Subject: Camera-guided glue dispensing robots for our hire fleet

Hello,

We hire out assembly equipment to electronics and packaging plants. We keep ownership, run the machines through our own staff and pay for every repair. We need a floor-standing glue dispensing robot guided by a camera. Operators lay parts loose on a table, without fixtures, and the machine finds each one and puts glue on it. We would take 150 a year and want to pay about 15,000 euros each.

It must reach 500 x 400 mm, and 100 mm in height, at 500 mm/s across the table and 300 mm/s up and down. The head carries 3 kg and the table 20 kg. Our usual glue is 2 Pa s. We lay a 0.8 mm bead at 300 mm/s, within 0.5 mm of its line, and need 1.5 litres on board.

The work surface stands at 900 mm, level with our benches. Operators sit at it, so leave knee room 600 mm wide and 240 mm deep. The whole machine must stay within 1,200 mm wide, 1,750 mm deep and 2,000 mm high, and under 250 kg for our tail lifts. People will grab its top: allow for 250 N there, in any direction.

Sites are indoors, with 220 V single phase and 0.6 MPa air on an 8 mm hose. Keep it to 1.5 kW. The electrics follow IEC 60204-1.

Glue hardens in lines and valves. Our fitters must be able to change either on site with hand tools, without disturbing the wiring. Few kinds of spares, please.

You are a sheet-metal and machining shop. I understand that you won't buy moulds or press tools for this quantity, and that your deburring drum takes only small pieces.

Regards,
Fleet purchasing

---

**Keeping the robot out of the picture**

The parts lie loose, and that settles more than any other line of the brief. A table that moves under a fixed head would be cheap, but with friction of about 0.2 a loose part slides at 2 m/s². Reaching 500 mm/s would then take 0.25 s and 62 mm of a 400 mm stroke. So the table stands still and the head makes all three moves.

A camera on the head would need many pictures and one more moving cable. One fixed camera overhead takes the whole field at once, if the robot can get out of its way. A bridge across the table is stiffer than an arm, but it needs guides along both sides, where people load, and usually a second drive. At 15,000 euros I prefer one arm. X is fixed behind the work field, and the Y arm slides through its saddle and withdraws under a hood. With the arm back, the sight line from the lens past the needle meets the table about 20 mm behind the field.

The price of this is depth. Withdrawn, the Y motor ends 1,379 mm from the front, and 15 mm of overrun follows. The cabinet becomes 1,410 mm deep.

The needle covers x from -235 to 265 mm, and the camera sits at x = 0, so it must see 530 mm. With an 8 mm lens 654 mm above the table, that asks for a sensor 530 x 8 / 654 = 6.5 mm wide. A 12 megapixel camera, about 4,000 pixels across, gives 0.13 mm a pixel. That is a quarter of the 0.5 mm bead tolerance. Part height weighs more: at the field's edge each millimetre shifts the picture by 265 / 654 = 0.4 mm, so the control must know every part's height, which has yet to be worked out.

**What holds the needle up**

With the arm out, the needle is 657 mm ahead of the middle of the X guides. Payload and slide weigh about 4 kg, which makes 4 x 9.81 x 0.657 = 26 N m. With the arm's own weight I design for 55 N m.

A granite slab under it all would be the stiff answer. At 858 x 845 x 100 mm it weighs 210 kg and leaves 40 kg for the rest. I weld a frame of 38.1 x 1.5 mm S235 square tube instead, and put one 127 x 76.2 x 2 mm box beam under the X module. At mid-span the box twists 0.08 mrad under 55 N m, or 0.06 mm at the needle. A single frame tube there is 23 times softer and would give 1.3 mm.

The table and the X seat are one 12.7 mm ground 6061 plate on 16 posts, ten of them on the box beam. A peelable shim on each post takes out the weld distortion, so the frame needs no machining after welding. Under 200 N in the middle of a bay the plate itself sags about 0.14 mm.

X and Y each run on two size 15 rails with four blocks. The X rails are 78 mm apart, so 55 N m puts 55 / 0.078 / 2 = 353 N on a block that is rated for several kilonewtons. Z has one size 12 rail with two blocks.

**Drives**

A 3,000 rpm servo on a screw of 10 mm lead gives exactly 500 mm/s; a 5 mm lead would give half. X and Y have the same 200 W motor, with 360 N of rated thrust. With rotor and screw included, X moves the equivalent of 51 kg at most and Y about 37 kg. At 5 m/s² that takes 255 and 185 N, which leaves X 105 N for friction. Should friction take more, the peak thrust of 1,080 N covers the 0.1 s of speeding up. A 400 W motor on X would only add a kind of spare.

Past each end of X and Y a limit sensor trips at 2 mm, and the buffer follows 13 mm later. At peak thrust X stops from full speed in 0.5 x 51 x 0.5² / 1,080 = 5.9 mm and Y in 4.3 mm; the drive's reaction adds about 1 mm.

Z has 100 W and 175 N. Holding 4 kg takes 39 N, or 0.06 N m at the screw, against a 0.32 N m brake. A stop bolt, set with a feeler gauge, keeps the needle 0.8 mm off the table.

The X motor sits beside its screw on a belt. In line, motor and coupling would run past the edge of the wall's opening. The Y motor is in line at the arm's tail, where there is room for it. The Z motor hangs beside its module, which keeps the head low.

X and Y use the same motor, 16 x 10 screw size, bearings, guide blocks and sensors, and all three servo drives are alike. That keeps the fleet's spares few.

**Glue, and the people who clear it**

A 0.8 mm bead at 300 mm/s needs 0.5 mm² x 300 = 0.15 ml/s. At 0.4 MPa and 2 Pa s, 3.3 m of 4 mm bore hose and a needle 14 mm long with a 1 mm bore pass about 0.18 ml/s. A 3 mm hose would pass only 0.09.

The 2 litre tank stands in a drip tray outside the rear wall, and its hose runs above the deck, never through the electrical cabinet. Eight lines pass two drag chains, each in its own lane. The thickest is 7 mm and needs 35 mm at five diameters, and the tighter chain bends at 40. The glue hose has a quick coupling at each end and lifts out of open combs. The valve sits in a slit clamp with two screws, and its shoulder sets the needle height again.

**Making 150 a year**

Without press tools or moulds, the cabinet is 1.21 mm DC01, laser-cut, folded and welded, with rolled corners where people sit. The large sheets don't fit the drum. Flat rims get a 0.3 mm break on the router, and folded ends are dressed with a grinder. X base, Y arm and Z base are sawn from 6063 extrusions, which need three dies of their own, and little more than their seats and holes is machined. Carriages and bearing blocks are milled from 6061. The two belt covers are printed in PA12.

The cabinet is welded and coated first. Doors, feet and table posts follow, then the electrical plate is lowered through the deck. Front strip, table and X module go on next. The arm is built on the bench and dowelled to the carriage, then come the Z module, the chains, the mast with camera and lights, and the hood. Later the front doors open on the electrics, and a 440 x 375 mm opening in the rear wall reaches the rest. The Y screw is greased through a port that comes 130 mm clear of the wall when the arm is out.

**Check against the brief**

- Reach 500 x 400 x 100 mm: met for the needle, which works from 1 to 101 mm above the table. The arm's rails pass 95 mm above it, so the arm can't run over a taller part. If parts of 95 to 100 mm must pass under it, the saddle has to stand higher; that is a question for the buyer.
- Speeds of 500 and 300 mm/s: met by motor speed and lead, except over the lowest 6 mm, where Z creeps at 20 mm/s. There the speed is missed, and unless the buyer agrees, the lower sensor must move down as far as the braking distance of about 2 mm allows.
- 3 kg on the head: met for thrust and guides. By a hand estimate the needle sinks about 0.3 mm as the arm runs out. That is the cantilever's cost, it matters beside a 0.8 mm bead, and it has to be measured and perhaps corrected in the control.
- 20 kg on the table: the plate carries it; the total sag with the frame is to be tested.
- Bead within 0.5 mm, and its flow: to be tested.
- Glue: met, 2 litres. A tray 60 mm high would hold 1.8 when empty but only about 1.1 around the tank, and a full tank could overflow it. People slip on spilt glue, so the tray is 130 mm high and holds 1.1 x 130 / 60 = 2.4 litres around the tank. Its corners are welded tight, and the tank's screws and their press nuts are sealed.
- Table height 900 mm: met. Knee room: met, 674 x 265 mm at the lock.
- Size: met, 1,052 wide over the hood's pulls, 1,574 deep from drawer pull to tank tray, 1,773 high over the beacon. The guard comes on top of that and must stay within 1,200 x 1,750 x 2,000 mm.
- Mass: 190 to 215 kg by estimate, without the guard; to be weighed with it.
- 250 N at the top: to be tested. It won't tip the machine: sideways, 250 x 1.72 = 430 N m stands against about 190 x 9.81 x 0.44 = 820 N m. If both uprights share the push, each sees 109 N m and 44 MPa, and a foot plate of 9.5 mm would stay under 185 MPa even if all of that bent it at a bolt hole. A push straight back at one corner of the canopy can put 240 N m on one upright, and a slanting one more, as far as the back wall doesn't share it out. By the same sum a 9.5 mm plate would then pass its yield. So the mast's foot plates are 16 mm thick, on M8 x 30 bolts. With the canopy pulled down and forward at that corner, on a lever of 1.06 instead of 0.88 m, one sees 185 x 240 / 109 x 1.06 / 0.88 x (9.5 / 16)² = 173 MPa, where S355 yields at 355. That case and the welds to the thin top rail need the test.
- 1.5 kW: motors and 24 V supply deliver 740 W together, which leaves 760 W for losses. Met on paper for steady running.
- 220 V and air connection: met, with 220 V drives and supply, and an air unit for 0.4 to 0.8 MPa with 8 mm fittings.
- IEC 60204-1: the isolator is 620 mm up, above the 600 mm minimum; the full inspection is to be done. The reset button is yellow and must become blue, and the emergency stop needs a yellow background.
- Keeping people clear of the arm: missed. Through an open front they can reach it, and X can push with 1,080 N, so a clear guard must close front and sides, with the buttons outside it and room for the head, which comes up to 50 mm ahead of the canopy, and must cut the drives when it is opened. How it opens in front of a seated operator, where its sides run between table and buttons, and how its switch joins the stop circuit have yet to be worked out. A risk assessment must still decide whether it has to stay locked until the arm stands still, and loading will take longer.
- Hose and valve change: provided for; to be tried by a fitter.
- Few kinds of spares: met in part. X and Y share motor, bearings, nuts and guide blocks, but their screws differ in length and Z has a motor of its own.
- Price: not costed; before release it must be, against 15,000 euros. The single arm, the welded frame and the shared spares serve it.

The Y rails are bare beside their screw cover and rely on the blocks' wipers.

The model that follows doesn't have the guard yet, and can't be released without it.

design.py (build123d, millimetres) builds the pieces and their assembly, and ends with product, the parts list, where each made piece names the folder of its shop programs. Its other words: bodies: what moves as one, the first standing still; joins: how the copies of a body hold; joints: a tree, each at 0 in the pose drawn; after: joints that move first; holds_by: the pair that keeps a setting, or hand, or load; stops: copies that meet at the end of a range; loops: pins that close a linkage; couples: gears, screws, belts and cables; cables: drawn only; order: each copy with the way it comes from, and how far; show: about six seconds of the product at work; carries: the load of its use; yearly: how many are made in a year; spec: the ratings, loads, sizes and flows of such a product; drives: what moves each axis; tools: tool points with their payload; unit: two parts of one bought reducer or screw; tolerances: datums, sizes and fits that matter, by piece. Part 1 of 6:

FILE: design.py
"""Floor-standing glue dispenser: an overhead camera finds the work, a three-axis cantilever robot glues it.

The X module is fixed to the table, in the opening of the back wall. The Y arm slides through the X saddle and
withdraws into the hood behind the wall. The Z module with the valve rides on the arm's nose.
"""

import math
from functools import cache

from build123d import *


def pair(a, middle=0):
    return [middle - a, middle + a]


def grid(us, vs):
    return [(u, v) for u in us for v in vs]


def row(count, pitch, middle=0):
    return [middle + (k - (count - 1) / 2) * pitch for k in range(count)]


def ring(pcd, angle, u=0, v=0):
    """Four holes on a circle, at +-angle from its first axis."""
    return grid(pair(pcd / 2 * math.cos(math.radians(angle)), u), pair(pcd / 2 * math.sin(math.radians(angle)), v))


# ---------------------------------------------------------------- stock and standards
SHEET, BRACKET, STRAP, PAD, SLAB = 1.21, 1.9, 3.04, 4.76, 9.53  # 18, 14 and 11 gauge, 3/16 and 3/8 inch
BEND = 1.5  # inside radius in 18 gauge
SEAM = 0.1  # gap at a welded edge
EDGE_BREAK = 0.3  # on the open cut edges of sheets that are too large to tumble
TUBE, TUBE_WALL, TUBE_R = 38.1, 1.5, 3
PITCH = {3: 0.5, 4: 0.7, 5: 0.8, 6: 1, 8: 1.25}
CLEAR = {3: 3.4, 4: 4.5, 5: 5.5, 6: 6.6, 8: 9}
CAP_HEAD = {3: 5.5, 4: 7, 5: 8.5, 6: 10, 8: 13}
COUNTERBORE = {3: 6.5, 4: 8, 5: 10, 6: 11}
CLINCH = {3: (4.2, 6.3, 1.5), 4: (5.4, 7.9, 2), 6: (8.7, 11, 4)}  # shank, body, height
RIVET_NUT = (9, 13, 14)  # M6: body, flange, length
WASHERS = {"ISO7089 M8": (16, 8.4, 1.6), "ISO7093 M5": (15, 5.3, 1.2), "NYLON M3": (7, 3.2, 0.5)}  # outside, bore, thick
STUD = 5  # earth studs, and their holes
TAPPING_PILOT = 3.3  # for ST4.2
DOWEL, DOWEL_TIGHT, DOWEL_SLIP, DOWEL_SLOT = 4, 3.98, 4.03, 5.2
DATUM = 2.5  # the milled shoulder that a reference rail or guide block is pushed against
SHIM, POST_SHIM = 0.2, 1
LEAD_IN = 0.5

# ---------------------------------------------------------------- cabinet (x from the middle, y from the front, z from the floor)
HALF = 525
DEPTH = 1410
SKIRT, DECK = 90, 825
CORNER = 45
KNEE_X, KNEE_Y, APRON_Z, APRON_X = 337, 270, 734, 385
BACK = DEPTH - SHEET
RETURN = 26  # flanges that take the rear covers
FRAME_X, POST_Y = 440, (57, DEPTH - 57)
FRAME_Z = (SKIRT + SHEET, DECK - SHEET)
LOW_RAIL, TOP_RAIL = FRAME_Z[0] + TUBE / 2, FRAME_Z[1] - TUBE / 2
FEET = grid(pair(FRAME_X), POST_Y)
FOOT_D, FOOT_PLATE = 74, 60
TABLE_POST_X, TABLE_POST_Y = (-395, 0, 395), (158, 694)
BED_W, BED_H, BED_WALL, BED_Y = 127, 76.2, 2, 805  # the box beam under the X module
BED_POST_X, BED_POST_Y = row(5, 160, 20), pair(48)
BED_POSTS = grid(BED_POST_X, [BED_Y + y for y in BED_POST_Y])
LEDGE_H, LEDGE_L = 19.05, 760  # the tube over the drawer
BEAM_POSTS = grid(TABLE_POST_X, TABLE_POST_Y)
TABLE_POSTS = BEAM_POSTS + BED_POSTS
DECK_WINDOWS = [(700, 360, 475), (700, 220, 1195)]  # wide, deep, middle; under the table and under the hood
HARNESS_HOLE, HARNESS_SLOT = (-70, 1010), (110, 56)
TRAY_X, TRAY_Y, TRAY_H = (-128, -8), 615, 25  # the cable tray under the bed
TRAY_Z = FRAME_Z[1] - BED_H - TRAY_H
GROMMET = 32
DECK_GROMMETS = [(490, 600), (502, 800)]
FLOOR_EARTHS, DECK_EARTHS = [(-305, 1280), (0, 340)], [(-160, 1040), (470, 900)]

DOOR_X, DOOR_Z, DOOR_GAP, DOOR_DEEP = 297.5, (144, 712), 2.5, 18
DOOR_W, DOOR_H = DOOR_X - 1.5 * DOOR_GAP, DOOR_Z[1] - DOOR_Z[0] - 2 * DOOR_GAP
HINGE_IN = 10
HINGE_X, HINGE_Y = DOOR_X - DOOR_GAP - HINGE_IN, KNEE_Y + DOOR_DEEP / 2
HINGE_PLACES, HINGE_ACCESS = grid(pair(HINGE_X), [HINGE_Y]), 11  # pins and driver pass through floor and deck
DOOR_LIP, DOOR_GRIP = 14, (38, 380, 480)  # the left door's lip under the right door, and its grip: wide, from, to
HINGE_PIN, HINGE_BUSH, BUSH_FLANGE = 4.7, 7, (12, 2)
DOOR_FOOT = DOOR_Z[0] + BUSH_FLANGE[1]  # each door stands on its lower bush, with 1 of play above
DOOR_EARTH = (120, 10.5)  # up the door and into it
DOOR_RAIL_DEEP, MULLION = 32, (34, 12)
LOCK_X, LOCK_Z, LOCK_BARREL = 44, 419, 20
CATCH_SCREWS = grid([-9], pair(14, 620))
DRAWER_X, DRAWER_TOP, DRAWER_GAP, DRAWER_BACK, DRAWER_TRAVEL = 261.5, 803, 2, 262, 190
CHEEK_X = DRAWER_X + DRAWER_GAP
RUNNER_T, RUNNER_H, RUNNER_L, RUNNER_Y, RUNNER_Z = 12.7, 35, 250, 140, 760  # 35 mm ball slide
SLIDE_HOLES, RUNNER_HOLES = pair(95), pair(60)
PULL, PULL_CUT, PULL_Z = (104, 39), (94, 31), 766

KERB = 930  # top of the rear wall
HATCH_X, HATCH_Z, HATCH_LAP = 220, (170, 545), 22  # the service opening, and the rear panel's lap over it
REAR_STUDS, REAR_SCREWS = grid(pair(HATCH_X + 11), [HATCH_Z[1]]), grid(pair(HATCH_X + 11), (HATCH_Z[0], sum(HATCH_Z) / 2))
STIFFENER_X, REAR_BAY = 268, 1100
FANS, FAN_HOLES = grid(pair(200), [660]), 105
ISOLATOR, MAINS_GLAND, REAR_EARTH = (-330, 620), (-330, 200), (-305, 440)  # IEC 60204-1: the handle is 600 or more above the floor
AIR_UNIT, AIR_GROMMET, HOSE_GROMMET = (345, 420), (387, 505), (420, 856)
TANK_TRAY, TANK_Z = (194, 160, 130), 560  # wide, deep, high; outside the rear wall
TANK, TANK_HOLES = (STIFFENER_X + TANK_TRAY[0] / 2, DEPTH + TANK_TRAY[1] / 2), ring(156, 45)

# ---------------------------------------------------------------- table, housings, wall, canopy
TABLE, TABLE_T = 900, 12.7
STRIP_Y, WALL_Y, WALL_BACK = 115, 735, 855
HOUSING_W, HOUSING_H, NOSE = 95, 143, 78
HOUSING_X, HOUSING_TOP = HALF - HOUSING_W / 2, DECK + HOUSING_H
HOUSING_L = WALL_Y - STRIP_Y - 0.5
HOUSING_SCREWS, HOUSING_TAB = (225, 645), 15  # under the window in the housing's top; the tabs reach so far past them
HOUSING_SCREW_X = 490
TABLE_X, TABLE_NECK, TABLE_BACK = HALF - HOUSING_W - 1, 409, 962
STRIP_SCREWS = grid(row(3, 300), [STRIP_Y + 13])
INLAY, INLAY_Y, INLAY_WINDOW = (80, 480), 435, (54, 450)
INLAY_SCREWS = grid(pair(34), row(3, 230))
TRAY_DEEP = 30
BUTTON_Y = (260, 335, 410, 500)  # start, reset, stop, emergency stop
PANEL_HOLE = 22.3  # IEC 60947-5-1 mounting hole
OPENING_X, OPENING_TOP = 411, 1125
BEZEL_X, HOOD_TOP, HOOD_R = 427, 1152, 55
BEZEL_SCREWS = grid(row(4, 230), [1138]) + grid(pair(417), [930])
HOOD_X, HOOD_Y = HALF - 3, (WALL_BACK + 3, BACK - SHEET - 0.5)
HOOD_RAIL, HOOD_RAIL_Y = (24, 30, 480), 1130  # wide, high, long
HOOD_SCREWS = grid(row(3, 220, HOOD_RAIL_Y), [DECK + 18])
HOOD_PULL = (HOOD_RAIL_Y + 30, 1020)  # a little behind the hood's middle
COVER_SCREWS = grid(pair(HALF - 13), row(3, 200, 1380))
WALL_EARTH, HOOD_EARTH = (510, 900), (960, 890)
CANOPY_Y, CANOPY_Z, TOP = 160, 1620, 1717
MAST_Y = WALL_Y + SHEET + TUBE / 2
MAST_BOLTS = (790, 835)
MAST_FOOT = (50, WALL_Y + 3, WALL_BACK - 5)  # wide, front, back
MAST_SEAT = FRAME_Z[1] + SLAB
MAST_FOOT_T = 16  # one foot may have to take a push or pull at its corner of the canopy alone
ARM_TOP = TOP - SHEET
ARM_Z = ARM_TOP - TUBE / 2
ARM_Y = (CANOPY_Y + SHEET + SEAM, MAST_Y - TUBE / 2)
LIGHT_WINDOW, DIFFUSER, LIGHT_Y, DIFFUSER_T = (880, 426), (944, 496), 455, 3
DIFFUSER_SCREWS = grid(pair(458), row(4, 154)) + grid(pair(88) + pair(212) + pair(336), pair(231))
LED_Y, LED_T = row(3, 175, 460), 10
LID_SCREWS = (200, 450, 700)
BEACON = (331, 230)
CAMERA_Y, CAMERA_Z, CAMERA, CAMERA_H = 350, 1596, 29, 30
CAMERA_SCREWS = grid(pair(10), pair(8, CAMERA_Z + CAMERA_H / 2))
CAMERA_BEAM_Y = CAMERA_Y + CAMERA / 2 + PAD + SHEET + TUBE / 2
CAMERA_BOLTS = pair(25)
MONITOR, MONITOR_Z, MONITOR_DEEP = (466, 262), 1420, 48
VESA = grid(pair(50), pair(50))  # VESA 100
MONITOR_GROMMET = (60, 1325)

# ---------------------------------------------------------------- bought motion parts
LEAD = 10
RAIL15_H, RAIL15_SEAT, GUIDE15_H, GUIDE15_HOLES = 12.5, 7.2, 24, grid(pair(13), pair(13))  # EG15: holes 26 x 26, pitch 60
GUIDE15_W = 34
RAIL12_H, RAIL12_SEAT, GUIDE12_H, GUIDE12_HOLES = 8, 3.5, 13, grid(pair(7.5), pair(10))  # MGN12C: holes 15 x 20, pitch 25
NUT16 = dict(screw=16, body=28, long=47, flange=48, flats=40, thick=10, pcd=38, angle=45, bolt=5)  # DIN 69051 form B, without its two middle holes
NUT12 = dict(screw=12, body=24, long=32, flange=40, flats=30, thick=8, pcd=32, angle=30, bolt=4)
NUT_FLOAT = 0.5  # the nuts of X and Z centre themselves on their screws: each is run up to its tail bearing before its flange is screwed tight
X_NUT_SEAT, Z_NUT_SEAT = NUT16["body"] + NUT_FLOAT, NUT12["body"] + NUT_FLOAT
MOTOR60 = dict(side=60, pilot=50, pcd=70, bolt=5, flange=7, shaft=14, reach=30)
MOTOR40 = dict(side=40, pilot=30, pcd=46, bolt=4, flange=5, shaft=8, reach=25)
X_MOTOR_L, Y_MOTOR_L, Z_MOTOR_L = 74, 74, 110
B7001, B708, B6000, B626 = (12, 28, 8), (8, 22, 7), (10, 26, 8), (6, 19, 6)
HTD5 = dict(pitch=5, cord=0.572, groove=1.5, wide=18, flange=36, hub=26, hub_l=6.5, belt=15, back=1.7, screw=4)
HTD3 = dict(pitch=3, cord=0.381, groove=0.95, wide=12, flange=22, hub=16, hub_l=5, belt=9, back=1.2, screw=3)
PULLEY_TEETH, FLAT = 20, 0.5
SENSOR, SENSOR_L, SENSOR_HOLE, SENSOR_GAP = 8, 26, 21, 1.5
CHAIN_W, CHAIN_H, CHAIN_PITCH, CHAIN_PIN = 70, 20, 33.3, 9
CHAIN_END, CHAIN_AXIS, CHAIN_HOLE = 28, 10.5, 20  # end bracket: length, height of its pins, pins to screws
CHAIN_HOLES, CHAIN_CLAMP = pair(12), 8
CHAIN_FILL = (6, 4, 5, 5, 5, 4, 7, 7)  # glue, air, sensors, Z and Y encoder, earth, Z and Y power
DIVIDER = 1.2
LANE_W = [d * (1.2 if k < 2 else 1.1) + DIVIDER for k, d in enumerate(CHAIN_FILL)]  # each line in a lane of its own: a hose has 20% of room, a cable 10%
LANES = [sum(LANE_W[:k]) + wide / 2 - sum(LANE_W) / 2 for k, wide in enumerate(LANE_W)]
COMB_TOP, COMB_HOLES = 6, grid([-CHAIN_CLAMP / 2], pair(CHAIN_W / 2 - 3.5))
# Past each end of X and Y a flag trips its limit sensor, and 13 further on the buffer is met. From 500 mm/s, with screw and rotor, X (51 kg) brakes
# in 5.9 and Y (37 kg) in 4.3 at peak thrust, and the drive's input adds 1.
FLAG_W, TRIP, OVERRUN = 16, 2, 15
LIMIT = FLAG_W / 2 + TRIP
BOND = 4  # screws of the earth bonds on the modules

# ---------------------------------------------------------------- X module (origin: middle of its underside)
X_Y, X_TRAVEL, X_MIDDLE, X_NOW = BED_Y, 500, 15, -180
X_HALF, X_WALL, X_SIDE, X_FLOOR = 67.5, 8, 48, 8
X_ENDS = (-349, 389)
X_RAIL_Y, X_SEAT = 39, 18
RIB_IN, RIB_OUT = X_RAIL_Y - 9, X_RAIL_Y + 7.5 + DATUM
X_RAIL_L, X_RAIL_X = 690, sum(X_ENDS) / 2
X_RAIL_PITCHES = row(12, 60)
X_RAIL_HOLES = grid([X_RAIL_X + x for x in X_RAIL_PITCHES], pair(X_RAIL_Y))
X_BASE_HOLES = grid([x + 20 for x in BED_POST_X[:-1]] + [BED_POST_X[-1] - 20], pair((RIB_OUT + X_HALF - X_WALL) / 2))  # outside the rails, each beside a post
X_BASE_DOWELS, X_BOND = grid(pair(280, X_RAIL_X), [0]), (-150, 25)
X_AXIS_Z, BLOCK_T = 32, 22
X_BLOCK_BOLTS = [X_ENDS[0] + BLOCK_T / 2, X_ENDS[1] - BLOCK_T / 2]
X_BLOCK_SEAT = 59  # under the heads of those bolts
X_COVER_HALF, X_COVER_TOP = 55, 68
X_BLOCK_TOP = X_COVER_TOP - BRACKET
X_COVER_HOLES = grid(X_BLOCK_BOLTS, pair(20))
X_PLATE_T, X_CAP_T = 6.35, 10
X_PLATE_HOLES = grid(pair(22), pair(14, X_AXIS_Z))
X_CAP_HOLES = grid(pair(22), [X_AXIS_Z])
X_BELT_C, X_MOTOR_RISE = 105, 28  # belt 310-5M
X_MOTOR = (math.sqrt(X_BELT_C**2 - X_MOTOR_RISE**2), X_AXIS_Z + X_MOTOR_RISE)
X_GUARD = [(-X_HALF, 1), (138, 1), (138, 96), (58, 96), (32, 69), (-X_HALF, 69)]  # outline of motor plate and belt cover
X_GUARD_DEEP, X_GUARD_HOLES = 40, [(-22, 6.5), (-22, 62), (130, 9), (56, 82)]  # a key passes behind the upright
X_PULLEY = X_ENDS[0] - 9.5
X_STOP = (-28, 50)
X_FLAG_X = 40
X_SENSORS = [X_MIDDLE + X_FLAG_X + x for x in (*pair(LIMIT, -X_TRAVEL / 2), X_TRAVEL / 2 + LIMIT)]  # limit, home, limit
CARRIAGE, CARRIAGE_FLOOR, CARRIAGE_TOP, WING_Z, WING_Y = 135, 56, 74, 50, 57
X_GUIDE_TOP = X_SEAT + GUIDE15_H
X_GUIDES = grid(pair(37), pair(X_RAIL_Y))
X_GUIDE_HOLES = [(x + u, y + v) for x, y in X_GUIDES for u, v in GUIDE15_HOLES]
SADDLE_T, SADDLE_HOLES, SADDLE_DOWELS = 10, grid(pair(60), pair(62)), grid([0], pair(62))
X_CHAIN_Y, X_CHAIN_FIXED = 120, 70
X_LINKS = (2, 5, 7)

# ---------------------------------------------------------------- Y arm (origin: middle of the saddle's top)
Y_TRAVEL = 400
Y_HALF, Y_INSIDE, Y_ENDS = 37.5, 22, (-151, 490)
Y_BOTTOM, Y_TOP, Y_ROOF = GUIDE15_H, 90, 5
Y_AXIS_Z, Y_RAIL_X, Y_RAIL_L = 58, 30, 580
Y_RAIL_Y, Y_RAIL_PITCHES = Y_ENDS[1] - Y_RAIL_L / 2, row(10, 60)
Y_RAIL_HOLES = grid(pair(Y_RAIL_X), [Y_RAIL_Y + y for y in Y_RAIL_PITCHES])
Y_GUIDES = grid(pair(Y_RAIL_X), pair(37))
Y_GUIDE_HOLES = [(x + u, y + v) for x, y in Y_GUIDES for u, v in GUIDE15_HOLES]
Y_PORTS, Y_DOWELS = grid(pair(32), pair(16, Y_AXIS_Z)), grid(pair(33), [Y_TOP - 6])
Y_NUT_Y, Y_NUT_HOLES = (-62, -15), [(0, -49), (0, -27)]
Y_NUT_SHIM, Y_NUT_NECK = 0.5, 17.5
Y_NUT_FOOT = DATUM + Y_NUT_SHIM
Y_BLOCK_Y, Y_IDLE_Y = 418, -124  # the front faces of the two bearing blocks
Y_PAD = 17  # half of their seat under the roof
Y_BLOCK_SCREWS, Y_BLOCK_DOWELS, Y_COVER_SCREWS = grid(pair(13), [BLOCK_T / 2]), grid(pair(6), [16]), grid(pair(6), [BLOCK_T / 2])
Y_RETAINER_HOLES = grid(pair(16), pair(9, Y_AXIS_Z))
Y_COVER_HALF, Y_COVER_Z, Y_COVER_LIP = 16.5, 26, 7
Y_NOSE_T, Y_TAIL_T = 14, 10
Y_STOP, Y_BOND = (0, Y_AXIS_Z + 19), (0, 275)
Y_GREASE = (200, Y_AXIS_Z)  # a plugged M6 port for a grease nozzle; it stands in front of the wall when the arm is run out
Y_FLAG_Y, Y_FLAG_X = -40, 62
Y_SENSORS = [*pair(LIMIT, Y_FLAG_Y), Y_FLAG_Y + Y_TRAVEL + LIMIT]
Y_SENSOR_Z, Y_RELIEF = 35, (2.5, 8)  # the sensors' faces, clear of rail and guide blocks, and the groove that keeps the arm's side out of their field: deep, high
Y_CHAIN_X, Y_CHAIN_Z, Y_CHAIN_MOVING = -80, 29, 118
Y_LINKS = (7, 4, 2)
Y_TRAY_HOLES = grid((-120, -70, 100), [Y_AXIS_Z - 3])
Y_BRACKET_HOLES, X_BRACKET_HOLES = grid([-60], (12, 33)), grid([60], (20, 42))
BOX_Y, BOX_HOLES = -60, pair(33)
ARM_CABLES = Y_TOP + 6
ARM_LANES = {"glue": (30, 6), "air": (23.5, 4), "earth": (18, 3), "far sensor": (6, 3), "sensors": (-6, 5), "encoder": (-20, 5), "power": (-28, 7)}  # x and diameter on the arm's back
BRIDGE_X = (-40, 50)  # the cable bridge over the arm: its free end, and its upright

# ---------------------------------------------------------------- Z module (origin: foot of its back)
Z_DROP = 23  # above the saddle
Z_RANGE = (-74, 26)  # at the bottom the needle is 1 above the table
Z_OVERRUN, Z_CREEP = (0.2, 6), 6  # the lower sensor trips 6 above the bottom, and from there Z goes down at 20 mm/s; from 300 mm/s it brakes in 1.5
Z_DATUM = 1.5
Z_HALF, Z_WALL, Z_FLOOR, Z_SIDE, Z_LENGTH = 26, 4, 6, 38, 252
Z_AXIS_Y, Z_FACE = -39, -58
Z_FOOT_T = 14
Z_RAIL_L, Z_RAIL_Z, Z_RAIL_PITCHES = 200, 128, row(8, 25)
Z_RAIL_HOLES = grid([0], [Z_RAIL_Z + z for z in Z_RAIL_PITCHES])
Z_MOUNT_HOLES, Z_DOWELS = grid(pair(17.5), (40, 70)), grid(pair(17.5), [55])
Z_BASE_BOND, Z_SLIDE_BOND = (-15, 130), (-54, 122)
Z_BOND_LEG, Z_BOND_LEAN = 45, 15  # the earth wire's loop between the two: its straight on the base's side, and its lean away from the sensors
Z_BLOCK_HOLES = grid(pair(14), (Z_FOOT_T / 2, Z_LENGTH - BLOCK_T / 2))
Z_COVER_HOLES = grid(pair(8), (Z_FOOT_T / 2, Z_LENGTH - BLOCK_T / 2))
Z_CARRIAGE, Z_BRIDGE, Z_EAR, Z_SLIDE_HALF = (113, 193), 16, -62, 25
Z_GUIDE_TOP = -Z_FLOOR - GUIDE12_H
Z_GUIDES = (140.5, 175.5)
Z_GUIDE_HOLES = [(v, z + u) for z in Z_GUIDES for u, v in GUIDE12_HOLES]
Z_WEB = 5
Z_SLIDE_T, Z_SLIDE_FOOT, Z_SLIDE_HOLES = 7.94, 45, grid(pair(20), (139, 186))
Z_BELT_C, Z_PLATE_T = 57, SLAB  # belt 174-3M
Z_PLATE_X, Z_PLATE_DEEP = (-80, Z_HALF), 56
Z_PLATE_TOP = Z_LENGTH + Z_PLATE_T
Z_PLATE_HOLES = grid(pair(15), pair(13, Z_AXIS_Y))
Z_MOTOR_HOLES = ring(MOTOR40["pcd"], 45, -Z_BELT_C, Z_AXIS_Y)[1:3]
Z_CAP_H, Z_CAP_HOLES = 21.5, [(-75, Z_AXIS_Y - 23), (21, Z_AXIS_Y - 23), (-27, Z_AXIS_Y + 23)]
Z_PULLEY = Z_LENGTH + 10
Z_STOP_TOP, Z_STOP_FOOT = (17.5, Z_AXIS_Y - 4), (15.5, Z_AXIS_Y)
STOP_SHANK, STOP_HEAD, STOP_PAD = 16, 5.5, 1  # the lower stop is a bolt with a locknut, set to the needle with a feeler gauge
Z_FLAG_Z = 164
Z_SENSORS = [Z_FLAG_Z + Z_RANGE[0] + Z_CREEP - FLAG_W / 2, *pair(LIMIT, Z_FLAG_Z + Z_RANGE[1])]
SOLENOID_Y, SOLENOID_Z, SOLENOID_HOLES = -22, 51, pair(10)
VALVE_D, VALVE_Y, VALVE_LIFT, NEEDLE_Z = 26, -92, 2, -32  # Z meets its stop with the needle 0.8 above the table
VALVE_VENT = 69.5
CLAMP_HALF, CLAMP_Z = 23, (45, 87)
CLAMP_HOLES, PINCH_HOLES = [(10, 51), (10, 81), (18, 66)], grid([17.5], (60, 72))  # from behind, and from the left

# ---------------------------------------------------------------- electrical plate (origin: middle of its face)
PANEL, PANEL_Z, PANEL_POST_X = (560, 520), 430, 260
PANEL_Y = TABLE_POST_Y[1] - TUBE / 2 - SHEET - BRACKET
PANEL_BOLTS = grid(pair(PANEL_POST_X), pair(235))
DRIVES, DRIVE_HOLES = grid(row(3, 60, -150), [130]), grid([0], pair(84))
FILTER, FILTER_HOLES = (-10, 130), grid([0], pair(48))
BOARD, BOARD_AT, BOARD_HOLES, STANDOFF = (140, 90), (140, 130), grid(pair(65), pair(40)), 10
BOARD_PLUGS = {"x sensors": (-50, 35), "head": (-20, 35), "safety": (8, 35), "brake": (21, 35), "light": (36, 35), "beacon": (51, 35),
               "plc": (-14.75, -35), "supply": (28, -35), "fans": (48, -35)}
DIN_Y, DIN_L, DIN_HOLES = -110, 480, row(3, 220)
DIN_X = {"Breaker": -218, "Contactor-1": -175, "Contactor-2": -128, "Safety relay": -90, "Power supply": -35, "PLC": 80, "Terminal block": 180}
DUCTS, DUCT_L, DUCT_RINGS, DUCT_HOLES = grid([0], (0, -208)), 430, (-205, -110, 90, 210), grid(pair(160), [0])
EARTH = (-245, -195)
COMPUTER, COMPUTER_HOLES = (-160, 450), grid(pair(108), pair(50))

# ---------------------------------------------------------------- where the modules stand
X_BASE = Pos(0, X_Y, TABLE)
X_SLIDE = X_BASE * Pos(X_NOW, 0, 0)
Y_BASE = X_SLIDE * Pos(0, 0, CARRIAGE_TOP + SADDLE_T)
Z_BASE = Y_BASE * Pos(0, Y_ENDS[0] - Y_NOSE_T, Z_DROP)
PLATE = Pos(0, PANEL_Y, PANEL_Z) * Rot(90, 0, 0)
HERE = Location()


# ================================================================ features
def up(z, points):
    """Places on a face that looks up; each place's z points out of the face. Likewise the five below."""
    return [Pos(x, y, z) for x, y in points]


def down(z, points):
    return [Pos(x, y, z) * Rot(180, 0, 0) for x, y in points]


def front(y, points):
    return [Plane((x, y, z), (1, 0, 0), (0, -1, 0)).location for x, z in points]


def back(y, points):
    return [Plane((x, y, z), (-1, 0, 0), (0, 1, 0)).location for x, z in points]


def right(x, points):
    return [Plane((x, y, z), (0, 1, 0), (1, 0, 0)).location for y, z in points]


def left(x, points):
    return [Plane((x, y, z), (0, -1, 0), (-1, 0, 0)).location for y, z in points]


def about(middles, points):
    return [(a + u, b + v) for a, b in middles for u, v in points]


def mirrored(half):
    """A whole outline from its right half."""
    return half + [(-u, v) for u, v in half[::-1] if u]


def outline(points, radii=None):
    """A polygon whose corners {number: radius} are rounded."""
    with BuildSketch() as shape:
        Polygon(*points)
        for k, r in (radii or {}).items():
            fillet(shape.vertices().sort_by_distance((*points[k], 0))[0], r)
    return shape.sketch


def patch(u0, u1, v0, v1, r=0):
    with BuildSketch() as shape:
        with Locations(((u0 + u1) / 2, (v0 + v1) / 2)):
            RectangleRounded(abs(u1 - u0), abs(v1 - v0), r) if r else Rectangle(abs(u1 - u0), abs(v1 - v0))
    return shape.sketch


def slots(points, long, wide, angle=0):
    with BuildSketch() as shape:
        with Locations(*points):
            SlotOverall(long, wide, rotation=angle)
    return shape.sketch


def folded(path, t=SHEET, r=BEND, large=None):
    """The section of a folded sheet that lies to the left of path; large: {corner: outside radius} for rolled corners."""
    ways = [(Vector(b) - Vector(a)).normalized() for a, b in zip(path, path[1:])]
    normals = [Vector(-w.Y, w.X) for w in ways]
    shifts = [normals[0], *((a + b) / (1 + a.dot(b)) for a, b in zip(normals, normals[1:])), normals[-1]]
    points = [*path, *[tuple(Vector(p) + s * t)[:2] for p, s in zip(path, shifts)][::-1]]
    radii = {}
    for k, (a, b) in enumerate(zip(ways, ways[1:]), 1):
        outer = (large or {}).get(k, r + t)
        radii[k], radii[len(points) - 1 - k] = (outer, outer - t) if a.cross(b).Z > 0 else (outer - t, outer)
    return outline(points, radii)


def run(section, axis, start, end, mode=Mode.ADD):
    """Extrudes a section along X (drawn in y, z), Y (x, z) or Z (x, y)."""
    plane = {"X": Plane.YZ.offset(start), "Y": Plane.XZ.offset(-start), "Z": Plane.XY.offset(start)}[axis]
    extrude(plane * section, amount=end - start, dir=[int(a == axis) for a in "XYZ"], mode=mode)


def block(x0, x1, y0, y1, z0, z1, r=0, mode=Mode.ADD):
    run(patch(x0, x1, y0, y1, r), "Z", min(z0, z1), max(z0, z1), mode)


def dress(corners, axis, start, end):
    """Breaks the straight edges that run along the axis through these corners."""
    with BuildSketch() as wedges:
        with Locations(*corners):
            RegularPolygon(EDGE_BREAK, 4)
    run(wedges.sketch, axis, start, end, Mode.SUBTRACT)


def pan(x0, x1, y0, y1, deep, first=None, lip=0, dressed=False):
    """A sheet with four flanges folded up; the corners have square reliefs and meet edge to edge. The flange at x0 may be lower, and have a lip that is folded outward."""
    relief, edge, first = BEND + SHEET + 0.6, SHEET + SEAM, first or deep
    start = [(x0 - lip, first - SHEET), (x0, first - SHEET)] if lip else [(x0, first)]
    run(folded([*start, (x0, 0), (x1, 0), (x1, deep)]), "Y", y0 + relief, y1 - relief)
    run(folded([(y0, deep), (y0, 0), (y1, 0), (y1, deep)]), "X", x0 + relief, x1 - relief)
    for x, high in ((x0, first - (relief + 1) * bool(lip)), (x1 - SHEET, deep)):
        block(x, x + SHEET, y0 + edge, y1 - edge, relief + 1, high)
    for y in (y0, y1 - SHEET):
        block(x0 + edge, x1 - edge, y, y + SHEET, relief + 1, deep)
    if dressed:
        dress(grid((x0, x1), (y0 + edge, y1 - edge)) + grid((x0 + edge, x1 - edge), (y0, y1)), "Z", relief + 1, deep)


@cache
def turned(*profile):
    """A solid of revolution about z, from (diameter, z) corners."""
    with BuildPart() as body:
        with BuildSketch(Plane.XZ):
            Polygon(*[(d / 2, z) for d, z in profile])
        revolve(axis=Axis.Z)
    return body.part


def rod(d, z0, z1, bore=0):
    return turned((bore, z0), (d, z0), (d, z1), (bore, z1))


def place(places, shape, mode=Mode.ADD):
    with Locations(*places):
        add(shape, mode=mode)


def drill(places, d, depth):
    place(places, rod(d, -depth, 0), Mode.SUBTRACT)


def point(d):
    """The length of a 118 degree drill point."""
    return d / 2 / math.tan(math.radians(59))


def tap(places, d, depth):
    """A blind thread; its core is drilled three pitches deeper."""
    core, floor = d - PITCH[d], depth + 3 * PITCH[d]
    place(places, turned((0, 0), (d, 0), (d, -depth), (core, -depth), (core, -floor), (0, -floor - point(core))), Mode.SUBTRACT)


def ream(places, d, depth, deeper=1):
    """A blind dowel hole with a lead-in; the drill goes deeper than the reamer."""
    core, floor = DOWEL - 0.2, depth + deeper
    drilled = [(core, -depth), (core, -floor)] if deeper else [(core, -depth)]
    place(places, turned((0, 0), (d + 0.6, 0), (d, -0.3), (d, -depth), *drilled, (0, -floor - point(core))), Mode.SUBTRACT)


def dowel_slot(at, angle=0):
    """Takes the second dowel of a pair: it lies along the line between the two, so that their pitch may stray."""
    extrude(Plane(at) * slots([(0, 0)], DOWEL_SLOT, DOWEL_SLIP, angle), amount=-4.6, mode=Mode.SUBTRACT)


def counterbore(places, d, depth, through):
    place(places, turned((0, 0), (COUNTERBORE[d], 0), (COUNTERBORE[d], -depth), (CLEAR[d], -depth), (CLEAR[d], -through), (0, -through)), Mode.SUBTRACT)


def countersink(places, d, through):
    head = 2.24 * d  # ISO 10642
    place(places, turned((0, 0), (head, 0), (CLEAR[d], (CLEAR[d] - head) / 2), (CLEAR[d], -through), (0, -through)), Mode.SUBTRACT)


def seat(places, d, depth):
    """A bored seat with a lead-in."""
    place(places, turned((0, 0), (d + 2 * LEAD_IN, 0), (d, -LEAD_IN), (d, -depth), (0, -depth)), Mode.SUBTRACT)


def hexagon(flats):
    with BuildSketch() as shape:
        RegularPolygon(flats / 2, 6, major_radius=False)
    return shape.sketch


def tube_section(wide=TUBE, high=TUBE, wall=TUBE_WALL):
    with BuildSketch() as shape:
        RectangleRounded(wide, high, TUBE_R)
        RectangleRounded(wide - 2 * wall, high - 2 * wall, TUBE_R - wall, mode=Mode.SUBTRACT)
    return shape.sketch


def chain_turns(links, rolled=0):
    """The angle at each hinge of a drag chain whose bend has rolled on by so many links."""
    lower, bend, upper = links
    return [180 / bend * (0 <= k - lower - rolled < bend) for k in range(lower + bend + upper)]


def chain_hinges(links):
    """The place of each link, and of the far end bracket, from the hinge at the start of the lower run."""
    places, reached = [], HERE
    for angle in chain_turns(links):
        places.append(reached * Rot(0, -angle, 0))
        reached = places[-1] * Pos(CHAIN_PITCH, 0, 0)
    return places


def plan(inset, rear):
    """The cabinet's outline with its two legs, inset from the skins' outside."""
    half = [(KNEE_X + inset, KNEE_Y + inset), (KNEE_X + inset, inset), (HALF - inset, inset), (HALF - inset, rear)]
    return outline(mirrored(half), {**{k: CORNER - inset for k in (1, 2, 5, 6)}, 3: 3, 4: 3})


# ================================================================ frame: square tube
POST_L = FRAME_Z[1] - FRAME_Z[0]
SHORT_POST_L = POST_L - 2 * TUBE
RAIL_L, RAIL_Y = POST_Y[1] - POST_Y[0] - TUBE, sum(POST_Y) / 2
CROSS_L = 2 * FRAME_X - TUBE
UPRIGHT_L = ARM_TOP - MAST_SEAT - MAST_FOOT_T
CANOPY_ARM_L, CANOPY_ARM_Y = ARM_Y[1] - ARM_Y[0], sum(ARM_Y) / 2
FRAME_MIDDLE = sum(FRAME_Z) / 2


def make_corner_post():
    with BuildPart() as post:
        run(tube_section(), "Z", -POST_L / 2, POST_L / 2)
    return post.part


def make_mid_post():
    with BuildPart() as post:
        run(tube_section(), "Z", -SHORT_POST_L / 2, SHORT_POST_L / 2)
    return post.part


def make_panel_post():
    with BuildPart() as post:
        run(tube_section(), "Z", -SHORT_POST_L / 2, SHORT_POST_L / 2)
        drill(front(-TUBE / 2, [(0, PANEL_Z + z - FRAME_MIDDLE) for x, z in PANEL_BOLTS[:2]]), RIVET_NUT[0], TUBE_WALL)
    return post.part


def make_side_rail():
    with BuildPart() as rail:
        run(tube_section(), "Y", -RAIL_L / 2, RAIL_L / 2)
    return rail.part


def make_top_rail():
    with BuildPart() as rail:
        run(tube_section(), "Y", -RAIL_L / 2, RAIL_L / 2)
        drill(up(TUBE / 2, [(0, y - RAIL_Y) for y in MAST_BOLTS]), 10, TUBE_WALL)  # vents the tube, and lets a tap through the mast pad
    return rail.part


def make_cross_tube():
    with BuildPart() as tube:
        run(tube_section(), "X", -CROSS_L / 2, CROSS_L / 2)
    return tube.part


def make_table_beam():
    with BuildPart() as beam:
        run(tube_section(), "X", -CROSS_L / 2, CROSS_L / 2)
        drill(up(TUBE / 2, grid(TABLE_POST_X, [0])), 7.5, TUBE_WALL)
        drill(down(-TUBE / 2, grid(TABLE_POST_X, [0])), 16, TUBE_WALL)  # lets the screw and its key in
    return beam.part


def make_bed_beam():
    """A closed box that takes the Y arm's tilting moment, 55 N m at most, straight from the X module to the side frames."""
    posts = grid(BED_POST_X, BED_POST_Y)
    with BuildPart() as beam:
        run(tube_section(BED_W, BED_H, BED_WALL), "X", -CROSS_L / 2, CROSS_L / 2)
        drill(up(BED_H / 2, posts), 7.5, BED_WALL)
        drill(down(-BED_H / 2, posts), 16, BED_WALL)  # lets the screw and its key in
    return beam.part


def make_ledge_rail():
    """Carries the ledge over the drawer."""
    with BuildPart() as rail:
        run(tube_section(TUBE, LEDGE_H), "X", -LEDGE_L / 2, LEDGE_L / 2)
    return rail.part


def make_foot_plate():
    with BuildPart() as plate:
        block(*pair(FOOT_PLATE / 2), *pair(FOOT_PLATE / 2), 0, STRAP, r=8)
        drill(up(STRAP, [(0, 0)]), 18, STRAP)
    return plate.part


# ================================================================ cabinet sheets
def make_floor():
    with BuildPart() as floor:
        run(plan(SHEET + SEAM, BACK - SHEET - SEAM), "Z", 0, SHEET)
        drill(up(SHEET, FEET), 18, SHEET)
        drill(up(SHEET, about([COMPUTER], COMPUTER_HOLES)), CLINCH[4][0], SHEET)
        drill(up(SHEET, HINGE_PLACES), HINGE_ACCESS, SHEET)
        drill(up(SHEET, FLOOR_EARTHS), STUD, SHEET)
        run(slots(grid(row(12, 30), pair(90, 1010)), 140, 8, 90), "Z", 0, SHEET, Mode.SUBTRACT)  # air inlet
    return floor.part


def make_deck():
    pad, y0, y1 = MAST_FOOT
    with BuildPart() as deck:
        run(outline(mirrored([(HALF, 0), (HALF, BACK)]), {0: CORNER, 3: CORNER}), "Z", 0, SHEET)
        for wide, deep, middle in DECK_WINDOWS:
            block(*pair(wide / 2), *pair(deep / 2, middle), 0, SHEET, r=20, mode=Mode.SUBTRACT)
        run(slots([HARNESS_HOLE], *HARNESS_SLOT), "Z", 0, SHEET, Mode.SUBTRACT)
        drill(up(SHEET, DECK_GROMMETS), GROMMET, SHEET)
        drill(up(SHEET, TABLE_POSTS), 9, SHEET)
        for x in pair(FRAME_X):
            block(*pair(pad / 2 + 1, x), y0 - 1, y1 + 1, 0, SHEET, r=4, mode=Mode.SUBTRACT)
        drill(up(SHEET, STRIP_SCREWS + grid(pair(HOUSING_SCREW_X), HOUSING_SCREWS)), CLINCH[4][0], SHEET)
        drill(up(SHEET, HINGE_PLACES), HINGE_ACCESS, SHEET)
        drill(up(SHEET, DECK_EARTHS), STUD, SHEET)
    return deck.part


def make_right_skin(blank=False):
    """Side and leg in one sheet. Its foot is the one cut edge that no other sheet covers, and is dressed on the outside."""
    path = [(KNEE_X, KNEE_Y), (KNEE_X, 0), (HALF, 0), (HALF, BACK), (HALF - RETURN, BACK)]
    with BuildPart() as skin:
        run(folded(path, large={1: CORNER, 2: CORNER}), "Z", 0, FRAME_Z[1] - SKIRT)
        block(KNEE_X, APRON_X, 0, KNEE_Y, APRON_Z - SKIRT, DECK, mode=Mode.SUBTRACT)
        if not blank:
            chamfer(skin.faces().sort_by(Axis.Z)[0].edges().filter_by(GeomType.LINE).sort_by(Axis.X)[-1], EDGE_BREAK)  # runs on round the corners
    return skin.part


def make_left_skin(blank=False):
    with BuildPart() as skin:
        add(make_right_skin(blank))
        mirror(about=Plane.YZ, mode=Mode.REPLACE)
    return skin.part


def make_apron(blank=False):
    """Its foot and the drawer's opening are dressed in front; its top and its ends are seams."""
    high, notch = FRAME_Z[1] - APRON_Z, DRAWER_TOP + DRAWER_GAP - APRON_Z
    with BuildPart() as apron:
        run(outline(mirrored([(CHEEK_X, notch), (CHEEK_X, 0), (APRON_X - SEAM, 0), (APRON_X - SEAM, high)]), {0: 1, 7: 1}), "Y", 0, SHEET)
        if not blank:
            chamfer([e for e in apron.faces().sort_by(Axis.Y)[0].edges() if e.bounding_box().max.Z < notch + 1], EDGE_BREAK)
    return apron.part


def make_knee_wall():
    with BuildPart() as wall:
        block(*pair(KNEE_X + SHEET), 0, SHEET, 0, FRAME_Z[1] - SKIRT)
        run(patch(*pair(DOOR_X), DOOR_Z[0] - SKIRT, DOOR_Z[1] - SKIRT, 1), "Y", 0, SHEET, Mode.SUBTRACT)
    return wall.part


CHEEK_L, CHEEK_Y = KNEE_Y - SHEET - SEAM, (KNEE_Y + SHEET) / 2
CHEEK_HOLES = [RUNNER_Y + y - CHEEK_Y for y in SLIDE_HOLES]


def make_drawer_cheek():
    """The soffit over a knee, turned up to carry a drawer slide; drilled for either side."""
    with BuildPart() as cheek:
        run(folded([(0, 49), (0, 0), (APRON_X - SEAM - CHEEK_X, 0)]), "Y", -CHEEK_L / 2, CHEEK_L / 2)
        drill(left(0, grid(CHEEK_HOLES + [-y for y in CHEEK_HOLES], [RUNNER_Z - APRON_Z])), CLINCH[4][0], SHEET)
    return cheek.part


def make_door_rail():
    """Sill, and upside down the lintel."""
    with BuildPart() as rail:
        run(folded([(DOOR_RAIL_DEEP, 0), (0, 0), (0, -20)]), "X", *pair(DOOR_X + 12))
        drill(up(0, grid(pair(HINGE_X), [HINGE_Y - KNEE_Y - SHEET])), CLINCH[6][0], SHEET)
    return rail.part


def make_mullion():
    """Stops the doors and takes the lock's cam."""
    (wide, deep), middle = MULLION, sum(DOOR_Z) / 2
    with BuildPart() as mullion:
        run(folded([(-wide / 2, deep), (-wide / 2, 0), (wide / 2, 0), (wide / 2, deep)]), "Z", *pair((DOOR_Z[1] - DOOR_Z[0] - SEAM) / 2))
        drill(front(0, [(x, z - middle) for x, z in CATCH_SCREWS]), CLEAR[3], SHEET)
    return mullion.part


def door_leaf(**meeting):
    """Lying on its face, the hinge axis along y."""
    pan(HINGE_IN - DOOR_W, HINGE_IN, 0, DOOR_H, DOOR_DEEP, **meeting)
    drill(front(0, [(0, DOOR_DEEP / 2)]) + back(DOOR_H, [(0, DOOR_DEEP / 2)]), HINGE_BUSH, SHEET)
    drill(right(HINGE_IN, [DOOR_EARTH]), STUD, SHEET)


def make_left_door():
    """Its lip lies between the mullion and the right door, so that the lock holds both. A tab on the lip reaches past the mullion as a grip."""
    edge, (wide, low, high) = HINGE_IN - DOOR_W, DOOR_GRIP
    with BuildPart() as door:
        door_leaf(lip=DOOR_LIP)
        block(edge - wide, edge - DOOR_LIP + 6, low, high, DOOR_DEEP - SHEET, DOOR_DEEP, r=5)
    return door.part


def make_right_door():
    """Its meeting flange shuts over the left door's lip."""
    with BuildPart() as door:
        door_leaf(first=DOOR_DEEP - SHEET - 0.5)
        mirror(about=Plane.YZ, mode=Mode.REPLACE)
        drill(down(0, [(HINGE_X - LOCK_X, LOCK_Z - DOOR_FOOT)]), LOCK_BARREL + 0.3, SHEET)
    return door.part


PIN_THREAD, PIN_L, PIN_HEAD, PIN_SLOT = CLINCH[6][2] + SHEET - 0.2, 15, (10, 3), (1.6, 1.5)


def make_hinge_pin():
    """Screwed home in the rail's nut with thread lock."""
    (head, high), (wide, deep) = PIN_HEAD, PIN_SLOT
    with BuildPart() as pin:
        add(turned((0, -PIN_L), (HINGE_PIN - 1, -PIN_L), (HINGE_PIN, 0.5 - PIN_L), (HINGE_PIN, -PIN_THREAD), (6, 0.6 - PIN_THREAD), (6, -1.6), (4.6, -1.6), (4.6, 0),
                   (head, 0), (head, high - 0.4), (head - 0.8, high), (0, high)))
        block(-head, head, *pair(wide / 2), high - deep, high, mode=Mode.SUBTRACT)
    return pin.part


BUSH_D, BUSH_BORE, BUSH_L = HINGE_BUSH + 0.1, 5, 4


def make_hinge_bush():
    """Its flange carries the door, and its body is pressed into a hole that is cut 0.1 narrower."""
    (flange, high), bore, body = BUSH_FLANGE, BUSH_BORE, BUSH_D
    with BuildPart() as bush:
        add(turned((bore, -BUSH_L), (body - 0.8, -BUSH_L), (body, 0.4 - BUSH_L), (body, 0), (flange, 0), (flange, high), (bore, high)))
    return bush.part


LOCK_SQUARE = 8


def make_lock_cam():
    with BuildPart() as cam:
        run(slots([(14, 0)], 48, 20), "Z", 0, STRAP)
        block(*pair(LOCK_SQUARE / 2 + 0.1), *pair(LOCK_SQUARE / 2 + 0.1), 0, STRAP, r=0.5, mode=Mode.SUBTRACT)
    return cam.part


def make_drawer_front():
    with BuildPart() as panel:
        pan(*pair(DRAWER_X), 0, DRAWER_TOP - APRON_Z, 12)
        block(*pair(PULL_CUT[0] / 2), *pair(PULL_CUT[1] / 2, PULL_Z - APRON_Z), 0, SHEET, r=1, mode=Mode.SUBTRACT)
    return panel.part


RUNNER_X = CHEEK_X - RUNNER_T
BOX_X, BOX_Z, BOX_H = RUNNER_X - 4.5, APRON_Z + 6, 40
BOX_SCREWS = grid(pair(BOX_X - 10.5), pair(40, RUNNER_Y))


def make_drawer_box():
    rear, relief = DRAWER_BACK - SHEET, BEND + SHEET + 0.6
    with BuildPart() as box:
        run(folded([(-BOX_X, BOX_H), (-BOX_X, 0), (BOX_X, 0), (BOX_X, BOX_H)]), "Y", 0, rear - relief)
        run(folded([(0, 0), (rear, 0), (rear, BOX_H)]), "X", *pair(BOX_X - relief))
        drill(up(SHEET, about([(0, -SHEET)], BOX_SCREWS)), CLINCH[4][0], SHEET)
    return box.part


def make_drawer_bracket():
    """Screwed to a slide's runner."""
    with BuildPart() as bracket:
        run(folded([(-25, 0), (0, 0), (0, 30)]), "Y", -75, 75)
        drill(right(0, grid(RUNNER_HOLES, [RUNNER_Z - BOX_Z + SHEET])), CLEAR[4], SHEET)
        drill(up(SHEET, about([(-RUNNER_X, -RUNNER_Y)], BOX_SCREWS[2:])), 5.5, SHEET)
    return bracket.part


AIR_UNIT_HOLES, ISOLATOR_HOLES = grid(pair(14), [0]), grid(pair(24), [0])


def make_rear_wall():
    """Welded in, it carries all that has a lead or a hose. Its top stands above the deck as a kerb."""
    fan_holes = about(FANS, grid(pair(FAN_HOLES / 2), pair(FAN_HOLES / 2)))
    with BuildPart() as wall:
        block(*pair(HALF), SKIRT, KERB, 0, SHEET, r=2)
        block(*pair(HATCH_X), *HATCH_Z, 0, SHEET, r=12, mode=Mode.SUBTRACT)
        drill(up(SHEET, REAR_SCREWS), CLINCH[4][0], SHEET)
        drill(up(SHEET, fan_holes), 6, SHEET)
        drill(up(SHEET, about([ISOLATOR], ISOLATOR_HOLES) + about([AIR_UNIT], AIR_UNIT_HOLES)), CLEAR[4], SHEET)
        for offset in row(10, 11):
            run(slots([(x, z + offset) for x, z in FANS], round(2 * math.sqrt(58**2 - offset**2)) - 4, 6), "Z", 0, SHEET, Mode.SUBTRACT)
        drill(up(SHEET, [ISOLATOR]), 34, SHEET)
        drill(up(SHEET, [MAINS_GLAND]), 16.3, SHEET)
        drill(up(SHEET, [REAR_EARTH, *REAR_STUDS]), STUD, SHEET)
        drill(up(SHEET, [AIR_GROMMET, HOSE_GROMMET]), GROMMET, SHEET)
    return wall.part


def make_wall_stiffener():
    """Stands on the rear wall, on each side of the service opening."""
    with BuildPart() as angle:
        run(folded([(0, 25), (0, 0), (22, 0)]), "Z", *pair(POST_L / 2 - SEAM))
    return angle.part


def make_rear_panel():
    """A bare service cover. It hangs on two studs when its nuts and screws are out, and its folded edges are its grips.."""
    low, high = HATCH_Z[0] - HATCH_LAP, HATCH_Z[1] + HATCH_LAP
    with BuildPart() as panel:
        run(folded([(22, high), (0, high), (0, low), (22, low)]), "X", *pair(HATCH_X + HATCH_LAP))
        drill(front(0, REAR_SCREWS), 5.5, SHEET)
        drill(front(0, REAR_STUDS), 6, SHEET)
    return panel.part


def make_tank_tray(blank=False):
    """Carries the glue tank outside the cabinet, and holds all its glue if it leaks: the corners are welded tight, and the tank's screws and nuts sealed."""
    wide, deep, high = TANK_TRAY
    with BuildPart() as tray:
        pan(*pair(wide / 2), *pair(deep / 2), high, dressed=not blank)
        drill(up(SHEET, TANK_HOLES), CLINCH[4][0], SHEET)
    return tray.part

def make_cable_tray():
    """From above the electrical plate, under the bed and the harness hole, to the rear wall."""
    x0, x1 = TRAY_X
    with BuildPart() as tray:
        run(folded([(x0, TRAY_H), (x0, 0), (x1, 0), (x1, TRAY_H)]), "Y", TRAY_Y, BACK - SEAM)
        run(slots(grid(row(4, 26, (x0 + x1) / 2), row(6, 145, TRAY_Y + 385)), 20, 6, 90), "Z", 0, SHEET, Mode.SUBTRACT)
    return tray.part


PANEL_M4 = about(DRIVES, DRIVE_HOLES) + about([FILTER], FILTER_HOLES) + grid(DIN_HOLES, [DIN_Y]) + about(DUCTS, DUCT_HOLES)


def make_electrical_plate():
    with BuildPart() as plate:
        block(*pair(PANEL[0] / 2), *pair(PANEL[1] / 2), -BRACKET, 0, r=6)
        drill(up(0, PANEL_BOLTS), 8, BRACKET)
        drill(up(0, PANEL_M4), CLINCH[4][0], BRACKET)
        drill(up(0, about([BOARD_AT], BOARD_HOLES)), 4.2, BRACKET)
        drill(up(0, [EARTH]), STUD, BRACKET)
    return plate.part


def make_io_board():
    """Fuses the 24 V, gathers the sensors, and switches valve, brake, light and beacon."""
    with BuildPart() as board:
        block(*pair(BOARD[0] / 2), *pair(BOARD[1] / 2), 0, 1.6)
        drill(up(1.6, BOARD_HOLES), 3.2, 1.6)
    return board.part


# ================================================================ table and housings
TABLE_POST_D, TABLE_POST_L, TABLE_POST_THREAD = 25.4, TABLE - TABLE_T - POST_SHIM - DECK, 16
X_CHAIN_HOLES = about([(X_CHAIN_FIXED - CHAIN_HOLE, X_CHAIN_Y)], grid([0], CHAIN_HOLES))


def make_table_post():
    """A shim on each post takes out the welded frame's twist."""
    d, long = TABLE_POST_D, TABLE_POST_L
    with BuildPart() as post:
        add(turned((0, 0), (d - 1, 0), (d, 0.5), (d, long - 0.5), (d - 1, long), (0, long)))
        tap(up(long, [(0, 0)]) + down(0, [(0, 0)]), 6, TABLE_POST_THREAD)
    return post.part


def make_table():
    """Work table and the X module's seat in one plate."""
    shoulder = WALL_Y - 3
    half = [(TABLE_X, STRIP_Y + 2), (TABLE_X, shoulder), (TABLE_NECK, shoulder), (TABLE_NECK, TABLE_BACK)]
    with BuildPart() as table:
        run(outline(mirrored(half), {0: 2, 1: 2, 2: 7, 3: 10, 4: 10, 5: 7, 6: 2, 7: 2}), "Z", -TABLE_T, 0)
        countersink(up(0, TABLE_POSTS), 6, TABLE_T)
        drill(up(0, about([(0, X_Y)], X_BASE_HOLES)), 5, TABLE_T)
        drill(up(0, about([(0, X_Y)], X_BASE_DOWELS)), DOWEL_TIGHT, TABLE_T)
        drill(up(0, about([(0, X_Y)], X_CHAIN_HOLES)), 4, TABLE_T)
    return table.part


def make_front_strip(blank=False):
    with BuildPart() as strip:
        run(folded([(0, TABLE - DECK), (0, 0), (24, 0)]), "X", *pair(TABLE_X + 0.5))
        drill(up(SHEET, [(x, y - STRIP_Y) for x, y in STRIP_SCREWS]), 5.5, SHEET)
        if not blank:
            dress(grid(pair(TABLE_X + 0.5), [0]), "Z", 0, TABLE - DECK)
    return strip.part


def make_housing_top():
    """Front, nose, top and back of a side housing, with two tabs that are screwed to the deck through the window in its top."""
    near, far = (y - STRIP_Y for y in HOUSING_SCREWS)
    path = [(far - HOUSING_TAB, 0), (HOUSING_L, 0), (HOUSING_L, HOUSING_H), (0, HOUSING_H), (0, 0), (near + HOUSING_TAB, 0)]
    middle = INLAY_Y - STRIP_Y
    with BuildPart() as top:
        run(folded(path, large={3: NOSE}), "X", *pair(HOUSING_W / 2 - SHEET))
        block(*pair(INLAY_WINDOW[0] / 2), *pair(INLAY_WINDOW[1] / 2, middle), HOUSING_H - SHEET, HOUSING_H, r=1, mode=Mode.SUBTRACT)
        drill(up(HOUSING_H, about([(0, middle)], INLAY_SCREWS)), CLINCH[3][0], SHEET)
        drill(up(SHEET, grid(pair(HOUSING_SCREW_X - HOUSING_X), (near, far))), 5.5, SHEET)
    return top.part


def make_housing_cheek(blank=False):
    """All but its foot is dressed on both faces, as either may lie outside."""
    with BuildPart() as cheek:
        run(outline([(0, 0), (HOUSING_L, 0), (HOUSING_L, HOUSING_H), (0, HOUSING_H)], {2: BEND + SHEET, 3: NOSE}), "X", *pair(SHEET / 2))
        if not blank:
            chamfer(cheek.edges().filter_by(Axis.Y).group_by(Axis.Z)[-1], EDGE_BREAK)  # runs on round the corners
    return cheek.part


def make_button_plate():
    with BuildPart() as plate:
        block(*pair(INLAY[0] / 2), *pair(INLAY[1] / 2), 0, SHEET, r=2)
        drill(up(SHEET, INLAY_SCREWS), CLEAR[3], SHEET)
        drill(up(SHEET, [(0, y - INLAY_Y) for y in BUTTON_Y]), PANEL_HOLE, SHEET)
    return plate.part


def make_tool_tray():
    """The pocket in the left housing."""
    (wide, long), relief = INLAY_WINDOW, BEND + SHEET + 0.6
    x, y = wide / 2 - 2, long / 2 - 2

    def hat(inner, outer):
        return folded([(-outer, 0), (-inner, 0), (-inner, -TRAY_DEEP), (inner, -TRAY_DEEP), (inner, 0), (outer, 0)])

    with BuildPart() as tray:
        run(hat(x, INLAY[0] / 2), "Y", *pair(y - relief))
        run(hat(y, INLAY[1] / 2), "X", *pair(x - relief))
        for side in (-1, 1):
            block(side * (x + 3), side * INLAY[0] / 2, *pair(INLAY[1] / 2), 0, SHEET)
        drill(up(SHEET, INLAY_SCREWS), CLEAR[3], SHEET)
    return tray.part
